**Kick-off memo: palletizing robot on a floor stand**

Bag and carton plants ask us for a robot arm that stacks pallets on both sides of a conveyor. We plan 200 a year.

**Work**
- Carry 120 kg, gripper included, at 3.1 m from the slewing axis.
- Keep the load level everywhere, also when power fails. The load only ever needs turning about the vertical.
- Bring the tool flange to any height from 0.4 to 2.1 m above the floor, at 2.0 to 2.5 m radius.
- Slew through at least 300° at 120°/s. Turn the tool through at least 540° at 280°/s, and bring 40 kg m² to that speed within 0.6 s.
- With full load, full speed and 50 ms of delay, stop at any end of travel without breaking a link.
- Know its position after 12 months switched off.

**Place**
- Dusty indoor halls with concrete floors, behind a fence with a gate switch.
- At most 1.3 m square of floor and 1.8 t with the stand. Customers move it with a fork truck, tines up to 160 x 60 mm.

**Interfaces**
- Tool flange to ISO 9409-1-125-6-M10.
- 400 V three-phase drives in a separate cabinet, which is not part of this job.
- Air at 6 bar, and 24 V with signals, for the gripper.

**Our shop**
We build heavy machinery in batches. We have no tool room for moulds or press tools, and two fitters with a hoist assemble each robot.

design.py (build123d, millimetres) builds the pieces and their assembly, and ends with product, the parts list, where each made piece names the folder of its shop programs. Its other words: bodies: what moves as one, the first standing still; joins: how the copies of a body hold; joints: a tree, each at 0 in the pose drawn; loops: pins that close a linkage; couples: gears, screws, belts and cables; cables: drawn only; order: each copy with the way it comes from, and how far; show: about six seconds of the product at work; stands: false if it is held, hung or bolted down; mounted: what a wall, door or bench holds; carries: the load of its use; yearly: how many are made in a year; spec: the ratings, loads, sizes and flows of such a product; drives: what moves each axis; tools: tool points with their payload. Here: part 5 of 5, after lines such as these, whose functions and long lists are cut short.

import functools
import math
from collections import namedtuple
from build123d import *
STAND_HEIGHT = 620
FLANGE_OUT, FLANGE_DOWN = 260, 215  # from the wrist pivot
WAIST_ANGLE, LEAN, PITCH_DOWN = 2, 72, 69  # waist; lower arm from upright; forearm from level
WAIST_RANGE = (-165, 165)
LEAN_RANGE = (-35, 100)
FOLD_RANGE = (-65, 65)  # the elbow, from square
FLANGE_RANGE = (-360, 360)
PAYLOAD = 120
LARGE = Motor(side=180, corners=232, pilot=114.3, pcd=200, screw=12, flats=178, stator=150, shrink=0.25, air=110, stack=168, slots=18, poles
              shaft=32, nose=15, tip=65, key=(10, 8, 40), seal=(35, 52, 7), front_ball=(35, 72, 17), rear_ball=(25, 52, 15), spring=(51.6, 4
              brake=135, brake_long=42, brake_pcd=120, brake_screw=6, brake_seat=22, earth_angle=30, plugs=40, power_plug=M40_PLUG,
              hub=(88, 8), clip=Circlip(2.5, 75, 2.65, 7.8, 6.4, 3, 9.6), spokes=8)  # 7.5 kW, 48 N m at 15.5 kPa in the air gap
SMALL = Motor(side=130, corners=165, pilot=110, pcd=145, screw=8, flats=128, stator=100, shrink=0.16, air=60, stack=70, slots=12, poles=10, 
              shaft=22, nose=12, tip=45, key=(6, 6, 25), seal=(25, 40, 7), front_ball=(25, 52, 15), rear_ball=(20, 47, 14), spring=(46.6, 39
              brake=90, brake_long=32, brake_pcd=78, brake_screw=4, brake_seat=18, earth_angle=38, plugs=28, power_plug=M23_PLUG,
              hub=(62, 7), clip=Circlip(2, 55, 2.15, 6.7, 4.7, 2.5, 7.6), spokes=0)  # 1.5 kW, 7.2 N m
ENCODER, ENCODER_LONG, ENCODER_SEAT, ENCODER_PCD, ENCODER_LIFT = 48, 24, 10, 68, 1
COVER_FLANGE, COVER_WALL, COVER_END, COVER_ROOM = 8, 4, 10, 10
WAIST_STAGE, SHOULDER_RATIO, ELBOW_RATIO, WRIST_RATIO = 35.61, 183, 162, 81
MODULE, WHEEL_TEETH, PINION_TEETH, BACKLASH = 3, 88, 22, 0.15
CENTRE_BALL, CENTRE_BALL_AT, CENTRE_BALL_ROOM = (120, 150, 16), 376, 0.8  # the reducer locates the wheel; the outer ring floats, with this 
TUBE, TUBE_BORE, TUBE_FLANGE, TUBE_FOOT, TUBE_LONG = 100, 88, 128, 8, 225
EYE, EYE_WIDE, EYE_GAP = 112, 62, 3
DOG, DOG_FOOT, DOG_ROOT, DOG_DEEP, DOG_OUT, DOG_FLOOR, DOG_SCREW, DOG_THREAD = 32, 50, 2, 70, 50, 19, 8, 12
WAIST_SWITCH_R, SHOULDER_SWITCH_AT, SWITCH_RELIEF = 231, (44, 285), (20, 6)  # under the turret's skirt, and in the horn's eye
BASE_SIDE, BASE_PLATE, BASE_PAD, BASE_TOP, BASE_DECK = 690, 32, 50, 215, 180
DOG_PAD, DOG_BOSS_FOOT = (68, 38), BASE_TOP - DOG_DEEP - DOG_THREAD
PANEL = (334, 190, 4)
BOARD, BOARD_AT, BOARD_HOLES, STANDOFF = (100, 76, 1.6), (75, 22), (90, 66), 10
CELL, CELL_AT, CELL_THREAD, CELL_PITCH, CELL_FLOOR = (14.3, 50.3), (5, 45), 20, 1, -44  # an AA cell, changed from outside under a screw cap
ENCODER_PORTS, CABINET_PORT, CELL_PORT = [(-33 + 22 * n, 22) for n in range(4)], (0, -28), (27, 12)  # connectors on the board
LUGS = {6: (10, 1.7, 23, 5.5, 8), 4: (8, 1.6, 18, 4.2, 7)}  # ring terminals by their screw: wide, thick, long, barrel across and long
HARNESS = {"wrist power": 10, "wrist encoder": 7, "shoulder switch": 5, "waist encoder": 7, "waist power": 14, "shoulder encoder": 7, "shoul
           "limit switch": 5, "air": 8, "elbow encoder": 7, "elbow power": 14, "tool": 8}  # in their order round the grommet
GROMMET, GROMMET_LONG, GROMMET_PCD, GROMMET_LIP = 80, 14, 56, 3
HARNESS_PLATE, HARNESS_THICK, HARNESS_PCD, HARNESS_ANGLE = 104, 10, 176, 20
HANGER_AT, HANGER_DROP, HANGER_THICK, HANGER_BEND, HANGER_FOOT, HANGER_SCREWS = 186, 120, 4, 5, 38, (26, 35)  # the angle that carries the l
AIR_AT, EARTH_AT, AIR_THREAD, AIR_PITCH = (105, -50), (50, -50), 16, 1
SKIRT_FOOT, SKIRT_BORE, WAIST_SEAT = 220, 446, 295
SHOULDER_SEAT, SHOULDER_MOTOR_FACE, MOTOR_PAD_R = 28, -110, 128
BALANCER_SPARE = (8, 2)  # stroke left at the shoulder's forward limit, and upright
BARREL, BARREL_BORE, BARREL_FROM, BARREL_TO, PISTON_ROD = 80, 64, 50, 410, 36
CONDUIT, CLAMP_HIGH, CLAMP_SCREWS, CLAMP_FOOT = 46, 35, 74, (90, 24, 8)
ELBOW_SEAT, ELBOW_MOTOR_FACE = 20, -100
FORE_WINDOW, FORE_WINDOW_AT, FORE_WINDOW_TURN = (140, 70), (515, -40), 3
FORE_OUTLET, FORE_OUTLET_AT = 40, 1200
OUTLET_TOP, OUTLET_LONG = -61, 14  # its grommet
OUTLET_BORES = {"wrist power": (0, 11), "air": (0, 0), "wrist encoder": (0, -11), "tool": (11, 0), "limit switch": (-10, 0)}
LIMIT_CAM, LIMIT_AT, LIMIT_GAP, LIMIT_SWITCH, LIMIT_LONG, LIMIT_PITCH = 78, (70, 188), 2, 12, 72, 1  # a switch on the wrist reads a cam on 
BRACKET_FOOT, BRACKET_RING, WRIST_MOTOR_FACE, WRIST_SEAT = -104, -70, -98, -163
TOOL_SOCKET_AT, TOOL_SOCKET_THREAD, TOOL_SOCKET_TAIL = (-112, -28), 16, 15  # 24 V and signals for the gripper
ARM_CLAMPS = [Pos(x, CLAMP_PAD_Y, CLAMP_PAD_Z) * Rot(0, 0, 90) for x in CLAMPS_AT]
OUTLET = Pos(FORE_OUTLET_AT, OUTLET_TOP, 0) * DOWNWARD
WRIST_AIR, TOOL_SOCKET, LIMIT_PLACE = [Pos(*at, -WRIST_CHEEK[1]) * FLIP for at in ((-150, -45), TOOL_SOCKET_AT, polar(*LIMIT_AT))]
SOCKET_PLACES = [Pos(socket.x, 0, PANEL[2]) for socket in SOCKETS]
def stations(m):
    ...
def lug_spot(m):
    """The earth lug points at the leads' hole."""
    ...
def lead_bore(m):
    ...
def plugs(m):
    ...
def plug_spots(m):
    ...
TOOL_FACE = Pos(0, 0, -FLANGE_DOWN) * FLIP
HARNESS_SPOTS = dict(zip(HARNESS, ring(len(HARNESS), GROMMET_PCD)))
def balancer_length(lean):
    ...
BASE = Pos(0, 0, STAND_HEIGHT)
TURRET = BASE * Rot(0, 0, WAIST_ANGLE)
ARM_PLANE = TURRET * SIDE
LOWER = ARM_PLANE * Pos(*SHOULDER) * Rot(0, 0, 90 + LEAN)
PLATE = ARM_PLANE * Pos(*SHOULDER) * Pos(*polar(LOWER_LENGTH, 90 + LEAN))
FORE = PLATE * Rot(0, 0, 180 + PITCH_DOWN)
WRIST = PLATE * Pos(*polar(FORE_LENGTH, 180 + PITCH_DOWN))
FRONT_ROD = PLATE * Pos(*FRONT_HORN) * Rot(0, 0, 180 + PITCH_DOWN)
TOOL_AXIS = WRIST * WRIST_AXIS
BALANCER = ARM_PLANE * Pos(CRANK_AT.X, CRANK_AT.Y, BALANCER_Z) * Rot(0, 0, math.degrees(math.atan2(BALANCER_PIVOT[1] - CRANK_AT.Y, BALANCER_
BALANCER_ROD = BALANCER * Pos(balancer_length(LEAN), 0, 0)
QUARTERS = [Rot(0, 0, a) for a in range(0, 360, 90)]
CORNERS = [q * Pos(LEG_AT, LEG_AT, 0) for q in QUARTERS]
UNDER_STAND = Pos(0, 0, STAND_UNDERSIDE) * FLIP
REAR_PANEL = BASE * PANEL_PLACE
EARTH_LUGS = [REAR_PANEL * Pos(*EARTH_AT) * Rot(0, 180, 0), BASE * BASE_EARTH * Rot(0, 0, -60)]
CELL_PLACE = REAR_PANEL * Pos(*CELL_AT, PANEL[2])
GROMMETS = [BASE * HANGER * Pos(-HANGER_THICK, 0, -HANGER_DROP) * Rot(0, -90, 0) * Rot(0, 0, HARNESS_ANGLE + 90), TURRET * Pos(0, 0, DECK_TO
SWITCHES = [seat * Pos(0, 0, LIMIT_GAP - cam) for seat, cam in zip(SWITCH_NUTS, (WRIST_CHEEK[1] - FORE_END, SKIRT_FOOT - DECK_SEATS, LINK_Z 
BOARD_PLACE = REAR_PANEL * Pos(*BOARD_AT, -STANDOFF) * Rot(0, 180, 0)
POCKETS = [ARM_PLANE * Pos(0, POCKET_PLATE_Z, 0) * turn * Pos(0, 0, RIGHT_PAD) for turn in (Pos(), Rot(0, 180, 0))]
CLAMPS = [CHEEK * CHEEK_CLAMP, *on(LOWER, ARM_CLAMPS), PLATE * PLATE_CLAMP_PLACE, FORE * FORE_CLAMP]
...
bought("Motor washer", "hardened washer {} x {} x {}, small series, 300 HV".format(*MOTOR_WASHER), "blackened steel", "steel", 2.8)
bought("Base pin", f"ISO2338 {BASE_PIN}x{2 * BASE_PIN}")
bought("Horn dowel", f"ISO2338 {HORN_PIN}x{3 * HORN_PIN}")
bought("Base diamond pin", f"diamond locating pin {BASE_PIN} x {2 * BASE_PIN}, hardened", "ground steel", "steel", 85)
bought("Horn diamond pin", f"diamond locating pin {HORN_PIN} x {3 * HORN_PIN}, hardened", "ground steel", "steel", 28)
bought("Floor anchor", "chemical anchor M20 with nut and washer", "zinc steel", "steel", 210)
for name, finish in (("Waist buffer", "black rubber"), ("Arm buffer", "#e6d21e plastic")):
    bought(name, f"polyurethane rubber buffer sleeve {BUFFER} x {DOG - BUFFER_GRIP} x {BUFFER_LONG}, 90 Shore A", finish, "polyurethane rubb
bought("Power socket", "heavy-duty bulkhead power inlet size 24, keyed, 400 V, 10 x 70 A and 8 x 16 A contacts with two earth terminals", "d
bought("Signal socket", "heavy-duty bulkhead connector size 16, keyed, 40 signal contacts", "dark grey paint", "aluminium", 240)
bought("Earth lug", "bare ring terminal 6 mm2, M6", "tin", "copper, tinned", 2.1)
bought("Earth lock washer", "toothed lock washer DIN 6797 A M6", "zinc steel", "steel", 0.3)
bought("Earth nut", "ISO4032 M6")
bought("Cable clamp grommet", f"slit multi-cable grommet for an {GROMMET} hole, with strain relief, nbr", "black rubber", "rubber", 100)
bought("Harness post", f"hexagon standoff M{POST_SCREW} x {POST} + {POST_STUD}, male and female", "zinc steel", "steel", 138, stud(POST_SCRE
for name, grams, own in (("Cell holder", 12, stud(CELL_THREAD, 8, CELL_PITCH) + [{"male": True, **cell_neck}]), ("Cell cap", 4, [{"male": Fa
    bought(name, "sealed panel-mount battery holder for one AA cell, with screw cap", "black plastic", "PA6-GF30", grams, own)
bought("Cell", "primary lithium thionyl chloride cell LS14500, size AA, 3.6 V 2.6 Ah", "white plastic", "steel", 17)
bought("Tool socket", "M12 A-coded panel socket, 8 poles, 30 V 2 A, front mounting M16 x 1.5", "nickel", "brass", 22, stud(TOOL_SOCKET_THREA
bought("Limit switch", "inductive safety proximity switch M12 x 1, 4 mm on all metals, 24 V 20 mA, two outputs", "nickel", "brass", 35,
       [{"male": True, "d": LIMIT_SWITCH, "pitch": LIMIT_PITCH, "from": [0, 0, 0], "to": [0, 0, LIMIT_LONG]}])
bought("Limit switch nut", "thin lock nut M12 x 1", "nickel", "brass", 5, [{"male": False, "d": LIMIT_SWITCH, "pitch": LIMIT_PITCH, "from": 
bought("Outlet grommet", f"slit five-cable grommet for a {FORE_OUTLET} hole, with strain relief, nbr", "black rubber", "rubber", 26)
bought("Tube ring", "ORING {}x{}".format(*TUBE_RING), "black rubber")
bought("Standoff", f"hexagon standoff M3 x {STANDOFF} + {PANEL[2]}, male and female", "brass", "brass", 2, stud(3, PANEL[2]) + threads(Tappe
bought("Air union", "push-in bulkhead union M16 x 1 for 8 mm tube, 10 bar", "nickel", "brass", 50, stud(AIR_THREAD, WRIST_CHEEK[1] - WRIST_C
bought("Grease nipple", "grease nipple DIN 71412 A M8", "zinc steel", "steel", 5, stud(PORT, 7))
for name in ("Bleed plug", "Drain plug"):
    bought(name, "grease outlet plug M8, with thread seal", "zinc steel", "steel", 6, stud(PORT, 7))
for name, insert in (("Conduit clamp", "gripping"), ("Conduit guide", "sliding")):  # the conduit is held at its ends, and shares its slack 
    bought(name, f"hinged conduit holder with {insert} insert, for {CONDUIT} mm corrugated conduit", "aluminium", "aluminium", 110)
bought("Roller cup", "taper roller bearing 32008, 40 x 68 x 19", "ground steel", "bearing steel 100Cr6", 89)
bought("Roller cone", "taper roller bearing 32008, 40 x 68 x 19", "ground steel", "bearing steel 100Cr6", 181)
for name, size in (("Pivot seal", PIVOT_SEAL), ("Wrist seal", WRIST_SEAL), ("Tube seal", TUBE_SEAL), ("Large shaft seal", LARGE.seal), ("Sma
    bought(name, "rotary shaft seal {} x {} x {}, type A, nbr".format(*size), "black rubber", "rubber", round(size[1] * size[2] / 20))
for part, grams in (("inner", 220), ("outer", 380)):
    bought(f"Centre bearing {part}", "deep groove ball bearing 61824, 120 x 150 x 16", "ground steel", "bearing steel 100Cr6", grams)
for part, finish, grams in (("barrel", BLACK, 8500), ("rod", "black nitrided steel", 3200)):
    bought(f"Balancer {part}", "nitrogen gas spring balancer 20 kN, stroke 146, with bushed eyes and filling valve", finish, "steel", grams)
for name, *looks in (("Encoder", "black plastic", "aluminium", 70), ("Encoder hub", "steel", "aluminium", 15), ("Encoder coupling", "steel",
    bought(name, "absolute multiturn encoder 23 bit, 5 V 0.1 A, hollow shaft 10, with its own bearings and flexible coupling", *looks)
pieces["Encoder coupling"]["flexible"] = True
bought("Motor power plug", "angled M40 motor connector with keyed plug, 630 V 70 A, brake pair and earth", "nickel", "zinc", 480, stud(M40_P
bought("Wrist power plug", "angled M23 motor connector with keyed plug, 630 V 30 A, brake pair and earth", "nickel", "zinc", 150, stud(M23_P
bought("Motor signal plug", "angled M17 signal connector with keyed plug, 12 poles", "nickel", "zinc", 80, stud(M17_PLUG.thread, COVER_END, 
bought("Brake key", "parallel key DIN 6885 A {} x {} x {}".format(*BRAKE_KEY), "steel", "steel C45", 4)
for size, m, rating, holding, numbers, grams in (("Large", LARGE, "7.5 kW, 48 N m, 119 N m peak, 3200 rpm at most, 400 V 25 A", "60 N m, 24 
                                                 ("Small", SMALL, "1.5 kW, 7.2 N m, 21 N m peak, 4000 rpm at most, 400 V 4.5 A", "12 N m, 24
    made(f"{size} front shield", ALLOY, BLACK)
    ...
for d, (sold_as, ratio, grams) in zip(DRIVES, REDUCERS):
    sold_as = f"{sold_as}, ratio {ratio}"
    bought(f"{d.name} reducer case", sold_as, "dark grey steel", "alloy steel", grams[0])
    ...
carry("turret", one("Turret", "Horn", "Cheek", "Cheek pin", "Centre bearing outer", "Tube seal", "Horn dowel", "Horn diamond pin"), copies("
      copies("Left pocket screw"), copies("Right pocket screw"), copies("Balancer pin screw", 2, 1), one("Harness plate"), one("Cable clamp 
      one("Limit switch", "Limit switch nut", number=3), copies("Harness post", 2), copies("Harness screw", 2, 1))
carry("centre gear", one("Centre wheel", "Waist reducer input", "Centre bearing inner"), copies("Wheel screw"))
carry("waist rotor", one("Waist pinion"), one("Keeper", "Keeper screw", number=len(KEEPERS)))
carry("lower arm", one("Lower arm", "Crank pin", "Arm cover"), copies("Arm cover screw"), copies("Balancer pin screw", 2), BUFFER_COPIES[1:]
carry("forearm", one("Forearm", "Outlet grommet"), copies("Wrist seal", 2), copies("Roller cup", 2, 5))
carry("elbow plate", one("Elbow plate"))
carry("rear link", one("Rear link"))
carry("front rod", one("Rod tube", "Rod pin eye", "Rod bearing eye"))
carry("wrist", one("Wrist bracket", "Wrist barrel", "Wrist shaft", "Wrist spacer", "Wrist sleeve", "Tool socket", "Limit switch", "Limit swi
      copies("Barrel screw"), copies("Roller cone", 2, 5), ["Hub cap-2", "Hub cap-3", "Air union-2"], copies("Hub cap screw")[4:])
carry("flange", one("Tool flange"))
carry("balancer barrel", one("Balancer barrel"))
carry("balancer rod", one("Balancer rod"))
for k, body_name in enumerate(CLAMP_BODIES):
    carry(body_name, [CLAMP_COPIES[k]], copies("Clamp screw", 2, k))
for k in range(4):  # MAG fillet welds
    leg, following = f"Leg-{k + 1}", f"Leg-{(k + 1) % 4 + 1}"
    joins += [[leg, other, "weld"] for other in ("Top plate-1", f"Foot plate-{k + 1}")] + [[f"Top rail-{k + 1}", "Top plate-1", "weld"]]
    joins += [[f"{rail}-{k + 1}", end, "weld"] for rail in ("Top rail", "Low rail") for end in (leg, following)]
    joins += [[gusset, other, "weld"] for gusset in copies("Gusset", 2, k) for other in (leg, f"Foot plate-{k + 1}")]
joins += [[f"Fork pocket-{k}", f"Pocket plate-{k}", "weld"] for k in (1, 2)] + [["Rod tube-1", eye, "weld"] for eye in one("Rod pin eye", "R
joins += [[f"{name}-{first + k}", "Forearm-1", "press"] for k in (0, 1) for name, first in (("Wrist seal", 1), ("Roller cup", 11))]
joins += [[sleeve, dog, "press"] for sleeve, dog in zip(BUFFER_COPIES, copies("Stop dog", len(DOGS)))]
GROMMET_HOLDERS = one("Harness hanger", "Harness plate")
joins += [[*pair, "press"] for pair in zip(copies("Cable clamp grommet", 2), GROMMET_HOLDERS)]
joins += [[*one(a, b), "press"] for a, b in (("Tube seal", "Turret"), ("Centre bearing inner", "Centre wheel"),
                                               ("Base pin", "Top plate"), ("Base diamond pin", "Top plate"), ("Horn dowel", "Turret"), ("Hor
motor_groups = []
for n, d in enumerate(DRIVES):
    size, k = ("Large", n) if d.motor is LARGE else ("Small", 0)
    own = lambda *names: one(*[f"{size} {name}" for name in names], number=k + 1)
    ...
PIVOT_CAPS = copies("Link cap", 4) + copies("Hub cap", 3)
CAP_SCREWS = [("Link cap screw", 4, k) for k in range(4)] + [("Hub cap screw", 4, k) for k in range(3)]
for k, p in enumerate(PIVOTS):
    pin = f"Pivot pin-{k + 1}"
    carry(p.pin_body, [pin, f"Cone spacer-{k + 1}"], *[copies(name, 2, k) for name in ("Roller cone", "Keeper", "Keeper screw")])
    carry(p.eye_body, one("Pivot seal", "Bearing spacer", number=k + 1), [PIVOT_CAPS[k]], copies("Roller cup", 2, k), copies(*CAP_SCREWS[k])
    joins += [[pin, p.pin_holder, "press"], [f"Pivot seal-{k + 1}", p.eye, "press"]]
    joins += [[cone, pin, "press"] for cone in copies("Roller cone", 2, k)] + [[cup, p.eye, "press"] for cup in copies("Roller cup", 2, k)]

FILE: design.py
# ---------------------------------------------------------------- order of assembly
def keep(n):
    return [put([f"Keeper-{n}"], KEEPERS[n - 1], 70), put([f"Keeper screw-{n}"], KEEPERS[n - 1], 70)]


def set_pin(k):
    return [put([f"Pivot pin-{k + 1}"], PIVOTS[k].place, 90), *keep(2 * k + 1)]


def set_seal(k):
    return put([f"Pivot seal-{k + 1}"], PIVOTS[k].place, 30, (0, 0, -1))


def set_bearings(k):
    place = PIVOTS[k].place
    return [put(one("Roller cup", "Roller cone", number=2 * k + 1), place, 80), put(one("Bearing spacer", "Cone spacer", number=k + 1), place, 60), put(one("Roller cup", "Roller cone", number=2 * k + 2), place, 60)]


def close_pivot(k):
    return [*keep(2 * k + 2), put([PIVOT_CAPS[k]], PIVOTS[k].place, 30), drive_in(*CAP_SCREWS[k])]


def gear_set(d):
    return one(*[f"{d.name} reducer {part}" for part in ("case", "carrier", "input")])


def ports(n):
    return [put([f"{name}-{n + 1}"], spot, 30) for name, spot in zip(("Grease nipple", "Bleed plug"), PORTS[n])]


def drain(n):
    return put([f"Drain plug-{n + 1}"], DRAINS[n], 30)


def fasten_motor(d, size, k):
    return [put(copies("Motor washer", 4, k), d.place, 30)] * (d.motor is LARGE) + [drive_in(f"{size} motor screw", 4, k)]


def fit_drive(n, size, k):
    """A reducer from one side of its housing, and its motor from the other."""
    d = DRIVES[n]
    name = d.name.lower()
    return [aside(f"{name} reducer", put(gear_set(d)), put(one(f"{d.name} case ring"), d.case, 160, (0, 0, -1)), put(one(f"{d.name} dowel"), d.case, 40)),
            put([f"@{name} reducer"], d.case, 260), drive_in(f"{d.name} case screw"), motor_groups[n], put([f"@{name} motor"], d.place, 100), *fasten_motor(d, size, k),
            put(copies(f"{size} input screw", 1, max(k - 1, 0)), d.case, 180), put(one(f"{d.name} end cap"), d.case, 30), *ports(n)]


def clamp(k):
    return [put([CLAMP_COPIES[k]], CLAMPS[k], 30), drive_in("Clamp screw", 2, k)]


def stop(k):
    return [put([f"Stop dog-{k + 1}"], DOGS[k], DOG_DEEP + 10), drive_in("Buffer screw", 1, k), put([BUFFER_COPIES[k]], DOGS[k], DOG_OUT + 10)]


def grip_harness(k):
    """Under the base's deck (0) or over the turret's (1)."""
    return [aside(f"harness grip {k + 1}", put([GROMMET_HOLDERS[k]]), put([f"Cable clamp grommet-{k + 1}"], GROMMETS[k], 30)),
            put([f"@harness grip {k + 1}"], BASE, 30, (0, 0, 2 * k - 1)), drive_in("Harness screw", 2, k)]


def set_switch(k):
    return [put([f"Limit switch-{k + 1}"], SWITCHES[k], 80), put([f"Limit switch nut-{k + 1}"], SWITCHES[k], 50)]


DOWN, UP = (0, 0, -1), (0, 0, 1)
order = [
    aside("stand", put(one("Top plate")), put(copies("Leg", 4), BASE, 100, DOWN), *[put([f"{rail}-{k + 1}"], QUARTERS[k], 150, (0, 1, 0)) for rail in ("Top rail", "Low rail") for k in range(4)],
          put(copies("Foot plate", 4), BASE, 100, DOWN), *[put([f"Gusset-{2 * k + j + 1}"], CORNERS[k] * QUARTERS[j], 150, (1, 0, 1)) for k in range(4) for j in range(2)]),
    put(["@stand"]), *[step for k, corner in enumerate(CORNERS) for step in (
        {"put": copies("Floor anchor", 4, k)[:1], "path": [[0, 0, 60], [500 * v for v in heading(corner, (1, 0, 0))]]}, put(copies("Floor anchor", 4, k)[1:], BASE, STAND_HEIGHT + 20))],
    put(one("Base pin", "Base diamond pin"), BASE, 40),
    aside("base", put(one("Base")), put(["Earth lug-2"], EARTH_LUGS[1], 30), put(["Earth lock washer-2"], EARTH_LUGS[1], 30), drive_in("Earth screw"), drain(0), *set_switch(1), *grip_harness(0)),
    put(["@base"], BASE, 100), put(copies("Base washer", 8), BASE, 30), put(copies("Base bolt", 8), BASE, 100), put(one("Cable tube"), BASE, 40), put(one("Tube ring"), BASE, TUBE_LONG + 10),
    *stop(0),
    aside("turret", put(one("Turret")),
          aside("waist reducer", put(gear_set(WAIST_DRIVE)), put(one("Waist case ring"), BASE, 80), put(one("Waist dowel"), BASE, 40, DOWN), put(one("Centre wheel"), BASE, 40), drive_in("Wheel screw"),
                put(one("Centre bearing inner", "Centre bearing outer"), BASE, 40)),
          put(["@waist reducer"], BASE, 200, DOWN), drive_in("Waist case screw"),
          aside("waist drive", motor_groups[0], put(["@waist motor"]), put(one("Waist pinion"), BASE, 80, DOWN), *keep(len(KEEPERS))),
          put(["@waist drive"], BASE, 600), *fasten_motor(WAIST_DRIVE, "Large", 0), *ports(0), *fit_drive(1, "Large", 1)),
    put(["@turret"], BASE, 260), drive_in("Waist output screw"), put(one("Tube seal"), BASE, 40), put(copies("Harness post", 2), BASE, 30), *grip_harness(1),
    aside("horn", put(one("Horn")), *set_pin(0), *set_switch(2)), put(one("Horn dowel", "Horn diamond pin"), BASE, 40), put(["@horn"], BASE, 600), drive_in("Horn screw"),
    aside("lower arm", put(one("Lower arm")), *set_pin(4), *stop(1), *stop(2), *stop(3), drain(1), drain(2), *clamp(1), *clamp(2), *clamp(3), *clamp(4),
          put(one("Arm cover"), LOWER, 30), drive_in("Arm cover screw")),
    put(["@lower arm"], LOWER, 300), drive_in("Shoulder output screw"),
    # The balancer goes in empty, and is charged once its pins are home.
    {"put": one("Balancer barrel", "Balancer rod"), "path": [[110 * v for v in heading(BALANCER, (0, -1, 0))], [400 * v for v in heading(BALANCER)]]},
    put(one("Crank pin"), LOWER, 220), drive_in("Balancer pin screw", 2, 0),
    aside("cheek", put(one("Cheek")), *clamp(0)), put(["@cheek"], LOWER, 150),
    put(one("Cheek pin"), LOWER, 230), drive_in("Balancer pin screw", 2, 1),  # the pin places the cheek, which is then screwed tight
    *[step for k, side in enumerate(("Left", "Right")) for step in (
        aside(f"pocket {k + 1}", put([f"Pocket plate-{k + 1}"]), put([f"Fork pocket-{k + 1}"], POCKETS[k], 50)), put([f"@pocket {k + 1}"], POCKETS[k], 100), drive_in(f"{side} pocket screw"))],
    aside("forearm", put(one("Forearm")), *fit_drive(2, "Large", 2), *clamp(6), put(one("Outlet grommet"), FORE * OUTLET, 30),
          put(one("Roller cup", "Roller cone", number=11), WRIST_FACES[0], 50), put(one("Wrist spacer"), WRIST_FACES[1], 80), put(one("Roller cup", "Roller cone", number=12), WRIST_FACES[1], 50),
          *[put([f"Wrist seal-{k + 1}"], face, 20) for k, face in enumerate(WRIST_FACES)]),
    put(["@forearm"], LOWER, 200, DOWN), drive_in("Elbow output screw"),
    aside("wrist", put(one("Wrist bracket")), *set_pin(1), put(["Air union-2", "Tool socket-1"], WRIST * WRIST_AIR, 40),
          aside("wrist drive", put(one("Wrist barrel")), *fit_drive(3, "Small", 0), put(one("Tool flange"), TOOL_AXIS, 40, DOWN), drive_in("Wrist output screw"), drain(3)),
          put(["@wrist drive"], TOOL_AXIS, 300, DOWN), drive_in("Barrel screw")),
    put(["@wrist"], WRIST, 200, (-1, -1, 0)), put(one("Wrist shaft"), WRIST, 240), put(one("Wrist sleeve"), WRIST_FACES[1], 90), *keep(WRIST_KEEPER),
    *[step for k, face in enumerate(WRIST_FACES) for step in (put([PIVOT_CAPS[5 + k]], face, 30), drive_in(*CAP_SCREWS[5 + k]))],
    *set_switch(0),
    aside("rear link", put(one("Rear link")), *set_pin(2), set_seal(0)), put(["@rear link"], LOWER, 300), *set_bearings(0), *close_pivot(0),
    # The rod's cups are pressed in on the bench, with its eye on the anvil. It then goes onto the wrist's pin by its cones and their spacer, against the pin's far keeper.
    aside("front rod", put(one("Rod tube")), put(one("Rod pin eye"), FRONT_ROD, 40, (-1, 0, 0)), put(one("Rod bearing eye"), FRONT_ROD, 40, (1, 0, 0)), *set_pin(3), set_seal(1), *set_bearings(1)),
    put(["@front rod"], LOWER, 300), *close_pivot(1),
    aside("elbow plate", put(one("Elbow plate")), *[set_seal(k) for k in (2, 3, 4)], *clamp(5)), put(["@elbow plate"], LOWER, 200), *[step for k in (2, 3, 4) for step in set_bearings(k) + close_pivot(k)],
    aside("panel", put(one("Connector panel")), put(one("Power socket", "Signal socket"), REAR_PANEL, 50), drive_in("Socket screw"), drive_in("Earth stud"),
          *[put([copy], EARTH_LUGS[0], 30) for copy in one("Earth lug", "Earth lock washer", "Earth nut")], put(["Air union-1", "Cell holder-1"], REAR_PANEL, 60),
          put(copies("Standoff", 4), BOARD_PLACE, 20), put(one("Encoder board"), BOARD_PLACE, 30), drive_in("Board screw")),
    put(["@panel"], REAR_PANEL, 80), drive_in("Panel screw"), put(one("Cell"), REAR_PANEL, 70), put(one("Cell cap"), REAR_PANEL, 20), put(one("Hatch"), UNDER_STAND, 40), drive_in("Hatch screw"),
]


# ---------------------------------------------------------------- joints
def hinge(name, fixed, moves, place, at=(0, 0, 0), way=UP, **more):
    return {"name": name, "type": "hinge", "on": fixed, "moves": moves, "at": point(place, at), "axis": heading(place, way), **more}


def from_pose(span, now):
    return [v - now for v in span]


FOLD = PITCH_DOWN - LEAN
STROKE = from_pose((balancer_length(LEAN_RANGE[1]) - BALANCER_SPARE[0], balancer_length(0) + BALANCER_SPARE[1]), balancer_length(LEAN))
# The upper parallelogram goes flat with the forearm 35 up from level, and its rod meets the lower arm's head at 115 down.
# The controller keeps the forearm 3 inside PITCH_LIMITS. The limit switch opens PITCH_RAMP before either of them, and the stop circuit holds the forearm
# under a braking ramp from the switch's edge to the limit, so that it comes to rest far from the dead point and from the rod's contact.
# The circuit also opens if the elbow turns faster than 88 degrees a second, or if shoulder and elbow together pitch the forearm faster than 110; none of this needs mastering.
# With full load and 50 ms of delay the brakes need 17.5 degrees up and 18.5 down.
joints = [
    hinge("waist", "base", "turret", BASE, (0, 0, WAIST_SEAT), range=from_pose(WAIST_RANGE, WAIST_ANGLE)),
    hinge("shoulder", "turret", "lower arm", LOWER, (0, 0, SHOULDER_SEAT), range=from_pose(LEAN_RANGE, LEAN), after={"elbow": 10.5 - FOLD}),
    hinge("elbow", "lower arm", "forearm", FORE, (0, 0, ELBOW_SEAT), range=from_pose(FOLD_RANGE, FOLD), after={"shoulder": 43 - LEAN}),
    hinge("wrist pivot", "forearm", "wrist", WRIST),
    hinge("flange", "wrist", "flange", TOOL_AXIS, (0, 0, WRIST_SEAT), range=list(FLANGE_RANGE)),
    hinge("elbow plate", "lower arm", "elbow plate", PIVOTS[4].place, (0, 0, EYE_WIDE / 2)),
    hinge("rear link", "turret", "rear link", PIVOTS[0].place, (0, 0, EYE_WIDE / 2)),
    hinge("front rod", "elbow plate", "front rod", PIVOTS[3].place, (0, 0, EYE_WIDE / 2)),
    hinge("balancer", "lower arm", "balancer barrel", BALANCER),
    {"name": "balancer stroke", "type": "slide", "on": "balancer barrel", "moves": "balancer rod", "at": point(BALANCER, (BARREL_TO, 0, 0)), "axis": heading(BALANCER, (1, 0, 0)), "range": STROKE},
    hinge("centre gear", "turret", "centre gear", TURRET, (0, 0, CENTRE_BALL_AT)),
    *[hinge(f"{d.name.lower()} rotor", d.holder, f"{d.name.lower()} rotor", d.place, (0, 0, d.motor.front)) for d in DRIVES],
]
loops = [{"between": pair, "at": point(place, at), "axis": heading(place)} for pair, place, at in (
    (["rear link", "elbow plate"], PIVOTS[2].place, (0, 0, EYE_WIDE / 2)), (["front rod", "wrist"], PIVOTS[1].place, (0, 0, EYE_WIDE / 2)), (["balancer rod", "turret"], BALANCER_ROD, (0, 0, 0)))]
couples = [{"follows": follows, "drive": drive, "ratio": ratio, "between": one(f"{d.name} reducer input", f"{d.name} reducer carrier"), "unit": True} for d, follows, drive, ratio in (
    (WAIST_DRIVE, "centre gear", "waist", -WAIST_STAGE), (SHOULDER_DRIVE, "shoulder rotor", "shoulder", -SHOULDER_RATIO), (ELBOW_DRIVE, "elbow rotor", "elbow", ELBOW_RATIO), (WRIST_DRIVE, "wrist rotor", "flange", WRIST_RATIO))]
couples.append({"follows": "waist rotor", "drive": "centre gear", "ratio": -WHEEL_TEETH / PINION_TEETH, "between": one("Waist pinion", "Centre wheel")})

# Each is rated by its reducer, or by what its motor gives at 80% efficiency, whichever is less. Buffers stand just past the first three ranges.
drives = [{"joint": joint, "by": one(f"{size} stator", f"{size} rotor", number=k), "rated": rated, "peak": peak, "speed": speed, "brake": True} for joint, size, k, rated, peak, speed in (
    ("waist", "Large", 1, 3136, 7840, 120), ("shoulder", "Large", 2, 7000, 17400, 100), ("elbow", "Large", 3, 3724, 9310, 88), ("flange", "Small", 1, 412, 1029, 280))]


# ---------------------------------------------------------------- cables
def via(body_name, place, at, way):
    return [body_name, point(place, at), heading(place, way)]


def conduit_way(u=0, v=0):
    """The conduit from the cheek to the forearm; u and v place a cable inside it."""
    def through(body_name, place, at, way):
        frame = place * Location(Plane(at, z_dir=way))
        return via(body_name, frame, (u, v, 0), UP)

    def held(k, way, along=0):
        return through(CLAMP_BODIES[k], CLAMPS[k], (0, way * along, CLAMP_HIGH), (0, way, 0))

    return [held(0, 1, -25), held(0, 1, 25), through("turret", ARM_PLANE, (-305, 520, 335), (-0.55, 0.7, 0.35)), through("lower arm", LOWER, (130, 40, 357), (1, 0, 0)),
            *[held(k + 1, -1) for k in range(len(ARM_CLAMPS))], through("elbow plate", PLATE, (-60, 170, 345), (-0.7, 0.7, 0)), held(-2, 1),
            through("elbow plate", PLATE, (-70, 300, 50), (0.8, -0.2, -0.6)), through("forearm", FORE, (-190, -40, -250), (0.3, -0.3, -1)),
            through("forearm", FORE, (-50, -125, -375), (1, -0.1, 0)), through("forearm", FORE, (105, -115, -250), (0.3, 0.1, 1)), held(-1, -1, -20), held(-1, -1, 30)]

def through_waist(name):
    """From the panel round one side of the base's room, as a loop that lets the panel be drawn out; then through the lower grommet, the bow, the tube and the upper grommet."""
    x, y, _ = (Rot(0, 0, HARNESS_ANGLE) * HARNESS_SPOTS[name]).position
    side, level, low, bend = math.copysign(1, x), 78 - 1.4 * y, BASE_DECK - HANGER_DROP - y, 48
    loop = [via("base", BASE * Rot(0, 0, -side * a), (0, SERVICE_LOOP, level), (side, 0, 0)) for a in (55, 120)]
    lower, upper = [[via(body_name, place * HARNESS_SPOTS[name], (0, 0, z), UP) for z in (-GROMMET_LONG - 1, GROMMET_LIP + 1)] for body_name, place in zip(("base", "turret"), GROMMETS)]
    curl = via("base", BASE, (x + side * bend, HANGER_THICK - HANGER_AT - GROMMET_LONG - 1 - bend, low), (-side, 0, 0))
    slack = [via("base", BASE, (x, -HANGER_DROP, low), (0, 1, 0)), via("base", BASE, (x, y, BASE_DECK), UP)]
    return [via("base", BASE, (side * 95, 290, level), (0, -1, 0)), *loop, curl, *lower, *slack, *upper]


def into_plug(d, k):
    plug = plugs(d.motor)[k]
    return via(d.holder, d.place * plug_spots(d.motor)[k], (0, plug.long, plug.high), (0, -1, 0))


def up_the_arm(name):
    u, v = CONDUIT_PLACES[name]
    x, y, _ = (Rot(0, 0, HARNESS_ANGLE) * HARNESS_SPOTS[name]).position
    return [via("turret", TURRET, (72 + 0.1 * x, 0.6 * y - 8, 636 - 0.6 * x), (1, 0, 0)), via("turret", TURRET, (130 - 0.2 * x, 0.6 * y - 4, 565), (0.1, 0, -1)),
            via("turret", TURRET, (178, 0.6 * y + 4, 480 - 0.3 * x), (1, -0.1, -0.25)), *conduit_way(u, v)]


def down_the_forearm(name):
    along, across = OUTLET_BORES[name]
    return [*up_the_arm(name), via("forearm", FORE, (FORE_WINDOW_AT[0] - 10 + along, FORE_WINDOW_AT[1] + across, -52), (0.7, 0, 0.7)), via("forearm", FORE, (720, -35 + across, along), (1, 0, 0)),
            via("forearm", FORE, (FORE_OUTLET_AT - 55 + along, 10 + along, across), (1, 0, 0)), *[via("forearm", FORE * OUTLET, (along, across, z), UP) for z in (-OUTLET_LONG - 2, GROMMET_LIP + 2)]]


def cable(d, finish, *through):
    return {"d": d, "finish": finish, "through": list(through)}


def harness(name, finish, start, *onward):
    return cable(HARNESS[name], finish, start, *through_waist(name), *onward)


def from_socket(k, y):
    return via("base", REAR_PANEL * SOCKET_PLACES[k], (0, y, -26), DOWN)


def at_board(x, y, way):
    return via("base", BOARD_PLACE, (x, y, BOARD[2]), way)


def into_switch(body_name, k):
    return via(body_name, SWITCHES[k], (0, 0, LIMIT_LONG), DOWN)


def into_lug(body_name, place, size):
    wide, _, long, barrel, _ = LUGS[size]
    return via(body_name, place, (long - wide / 2, 0, barrel / 2), (-1, 0, 0))


POWER, SIGNAL = "black rubber", "dark grey rubber"
SERVICE_LOOP = 235
CONDUIT_PLACES = {"elbow power": (-9, 8), "elbow encoder": (9, 8), "wrist power": (9, -8), "wrist encoder": (-9, -8), "air": (0, 0), "tool": (0, -14), "limit switch": (2, 15)}
cables = [cable(CONDUIT, "black plastic", *conduit_way())]
for k, (kind, finish) in enumerate((("power", POWER), ("encoder", SIGNAL))):
    side = 1 - 2 * k
    onward = [[via("turret", WAIST_DRIVE.place, (side * 35, 150 - 25 * k, 275), UP)],
              [via("turret", TURRET, (-115, -12, 652 - 18 * k), (-1, -0.2, 0.1)), via("turret", TURRET, (-380, -120, 660 + side * 35), (-1, -0.7, 0.2))],
              [*up_the_arm(f"elbow {kind}")[:-4], via("forearm", ELBOW_DRIVE.place, (side * 40 - 55, 140 - 25 * k, 335), (0.9, 0.1, 0.4))],
              [*down_the_forearm(f"wrist {kind}"), via("wrist", WRIST, (-88 - 12 * k, 75, 12 * side), (-0.15, -1, 0)), via("wrist", WRIST, (-130, -8 - 10 * k, -22 - 16 * k), (-1, 0, -0.4)),  # slack for the wrist's swing
               via("wrist", WRIST, (-172, 70, -55 - 16 * k), (0, 1, -0.3)), via("wrist", WRIST, (-FLANGE_OUT + side * SMALL.plugs + 32, 127, -88 - 14 * k), (-1, 0.1, 0))]]
    for n, d in enumerate(DRIVES):
        start = at_board(*ENCODER_PORTS[n], UP) if k else from_socket(0, 36 - 22 * n)
        cables.append(harness(f"{d.name.lower()} {kind}", finish, start, *onward[n], into_plug(d, k)))
cables += [harness("air", "black plastic", via("base", REAR_PANEL, (*AIR_AT, -22), DOWN), *down_the_forearm("air"),
                   via("wrist", WRIST, (-135, 110, 35), (-0.6, -0.6, 0.4)), via("wrist", WRIST, (-152, 0, 55), (0, -1, 0)), via("wrist", WRIST, (-150, -45, 5), (0, 0, -1)), via("wrist", WRIST * WRIST_AIR, (0, 0, -26), UP)),
           harness("tool", SIGNAL, from_socket(1, -10), *down_the_forearm("tool"),
                   via("wrist", WRIST, (-118, 85, 22), (-0.3, -1, 0.2)), via("wrist", WRIST, (-112, 10, 25), (0, -1, 0)), via("wrist", WRIST * TOOL_SOCKET, (0, 0, -90), UP), via("wrist", WRIST * TOOL_SOCKET, (0, 0, -TOOL_SOCKET_TAIL), UP)),
           harness("limit switch", SIGNAL, from_socket(1, -20), *down_the_forearm("limit switch"),
                   via("wrist", WRIST, (-110, 85, -60), (-0.2, -0.4, -1)), via("wrist", WRIST * LIMIT_PLACE, (-5, -30, 45), (0.1, 1, 0.2)), into_switch("wrist", 0)),
           harness("shoulder switch", SIGNAL, from_socket(1, -30), via("turret", SWITCHES[2], (0, 40, LIMIT_LONG + 40), (0, -1, 0)), into_switch("turret", 2)),
           cable(5, SIGNAL, from_socket(1, 24), via("base", BASE, (0, WAIST_SWITCH_R + 24, DOG_BOSS_FOOT - 11), (0, -1, 0)), into_switch("base", 1)),
           cable(9, SIGNAL, from_socket(1, 12), via("base", REAR_PANEL, (10, 2, -75), (1, -0.1, 0)), at_board(*CABINET_PORT, DOWN)),
           *[cable(1.5, colour, via("base", CELL_PLACE, (0, y, CELL_FLOOR - 4), DOWN), via("base", CELL_PLACE, (20, y - 5, CELL_FLOOR - 22), (1, -0.2, 0)), at_board(CELL_PORT[0] - 1 + y / 3, CELL_PORT[1], DOWN))
             for colour, y in (("red rubber", 3), ("black rubber", -3))],
           cable(5, "green rubber", from_socket(0, -48), via("base", REAR_PANEL, (-60, -58, -65), (1, 0, 0)), via("base", EARTH_LUGS[0], (50, 0, 22), (-0.7, 0, -0.7)), into_lug("base", EARTH_LUGS[0], 6)),
           cable(5, "green rubber", from_socket(0, 50), via("base", BASE, (112, 290, 158), (0, -1, 0)), via("base", BASE, (150, 120, 158), (-0.3, -1, 0)), via("base", BASE, (60, 110, 160), (-0.6, 1, 0)),
                 via("base", EARTH_LUGS[1], (45, 0, 14), (-1, 0, -0.5)), into_lug("base", EARTH_LUGS[1], 6))]
for d in DRIVES:  # inside each motor: phases, the brake's two leads and earth to the power plug; encoder and thermistor to the signal plug
    m, at = d.motor, stations(d.motor)
    lid, hole, coils = at.top - COVER_END, m.brake_pcd / 2, at.stack + m.stack + m.coil
    beside = lead_bore(m) / 2 - 1.5
    cables += [cable(m.brake_screw, "red rubber", via(d.holder, d.place, (m.plugs + 4, 0, lid), DOWN), *[via(d.holder, d.place, (hole, -1.7, z), DOWN) for z in (at.encoder, coils)]),
               *[cable(2, colour, via(d.holder, d.place, (m.plugs - 2, -y, lid), DOWN), via(d.holder, d.place, (m.plugs + 4, -2 * y - 2, at.encoder), DOWN)) for colour, y in (("blue rubber", 4), ("brown rubber", 7))],
               cable(2.5, "green rubber", via(d.holder, d.place, (m.plugs, 5, lid), DOWN), *[via(d.holder, d.place, (hole, beside, z), DOWN) for z in (at.encoder, at.brake + 1.5)],
                     into_lug(d.holder, d.place * lug_spot(m), m.brake_screw)),
               cable(2, SIGNAL, via(d.holder, d.place, (-m.plugs - 5, 0, lid), DOWN), via(d.holder, d.place, (-ENCODER / 2, 0, at.encoder + 14), (1, 0, 0))),
               cable(1.5, "white rubber", via(d.holder, d.place, (-m.plugs, 4, lid), DOWN), via(d.holder, d.place, (12 - m.plugs, 8, lid - 7), (1, 0.2, 0)), via(d.holder, d.place, (22, 12, lid - 7), (1, 0, -0.1)),
                     *[via(d.holder, d.place, (hole - beside, 1.2, z), DOWN) for z in (at.encoder, coils)])]

STAND_GRAMS = 340_000
product = {
    "name": "Four-axis palletizing robot, 120 kg",
    "yearly": 200,
    "pieces": pieces,
    "bodies": bodies,
    "joins": joins,
    "joints": joints,
    "loops": loops,
    "couples": couples,
    "drives": drives,
    "tools": [{"on": "Tool flange-1", "at": point(TOOL_AXIS * TOOL_FACE), "payload_kg": PAYLOAD}],
    # The cabinet is left out. It holds the fuses, the four servo drives, the 24 V supply and the two-channel stop circuit, which removes drive torque and drops the brakes.
    # 400 V three-phase from drives 1 to 3, 25 A (62 A peak) each: 70 A contacts of the power socket, 14 mm cables (4 x 4 + 2 x 1 mm2), M40 plugs, waist, shoulder and elbow motors.
    # 400 V three-phase from drive 4, 4.5 A (13 A peak): power socket, 10 mm cable (4 x 1.5 + 2 x 0.75 mm2), wrist motor.
    # 24 V from the drives' brake outputs, 1.2 A for each large brake and 0.6 A for the small one: power socket, with one return, and the pair in each motor's power cable.
    # 5 V from the drives' encoder ports, 0.4 A: signal socket, encoder board, 7 mm cables, four encoders; each thermistor has a pair in its encoder's plug and cable.
    # 3.6 V from the cell in the panel, 0.25 mA: keeps the encoders' turn counts for a year with the cabinet off; the board's capacitor bridges 20 minutes without it.
    # 24 V from the cabinet, 2 A, with three outputs and three inputs: signal socket, 8 mm cable, tool socket on the wrist, for the gripper's valves and sensors.
    # 24 V from the stop circuit, 20 mA each: signal socket, 5 mm cables, the limit switches of waist, shoulder and forearm, whose two outputs each return to that circuit.
    # Earth: power socket to the panel's stud and to the base's screw, and a core in each power cable; stand and cable tube lie on bare faces of the base.
    # Air at 6 bar: 8 mm tube from the panel to the wrist. All that passes the waist is robot cable, rated for 360 degrees of twist a metre.
    # The links have no guards: the robot works behind a fence, whose gate switch is in the stop circuit.
    "cables": cables,
    "order": order,
    "show": [{"move": {"shoulder": -45, "elbow": -15}, "seconds": 1.5}, {"move": {"waist": 90, "flange": 180}, "seconds": 1.5}, {"move": {"shoulder": -15, "elbow": 15}, "seconds": 1},
             {"move": {"shoulder": -72, "elbow": 3}, "seconds": 1}, {"move": {"waist": 0, "flange": -200}, "seconds": 1.5}, {"move": {"shoulder": 0, "elbow": 0, "flange": 0}, "seconds": 1.5}],
    "carries": [{"on": ["Tool flange-1"], "newtons": round(PAYLOAD * 9.81)}],
    "stands": False,
    "mounted": copies("Foot plate", 4) + copies("Floor anchor", 16),
    "spec": {"grams": 1_200_000 + STAND_GRAMS, "volts": 400, "mates": [["Tool flange-1", "PCD 125"]],
             "flows": [{"of": "air", "bar": 6, "in": point(REAR_PANEL, (*AIR_AT, PANEL[2] + 18)), "out": point(WRIST * WRIST_AIR, (0, 0, 18)), "bore": 5}]},
}
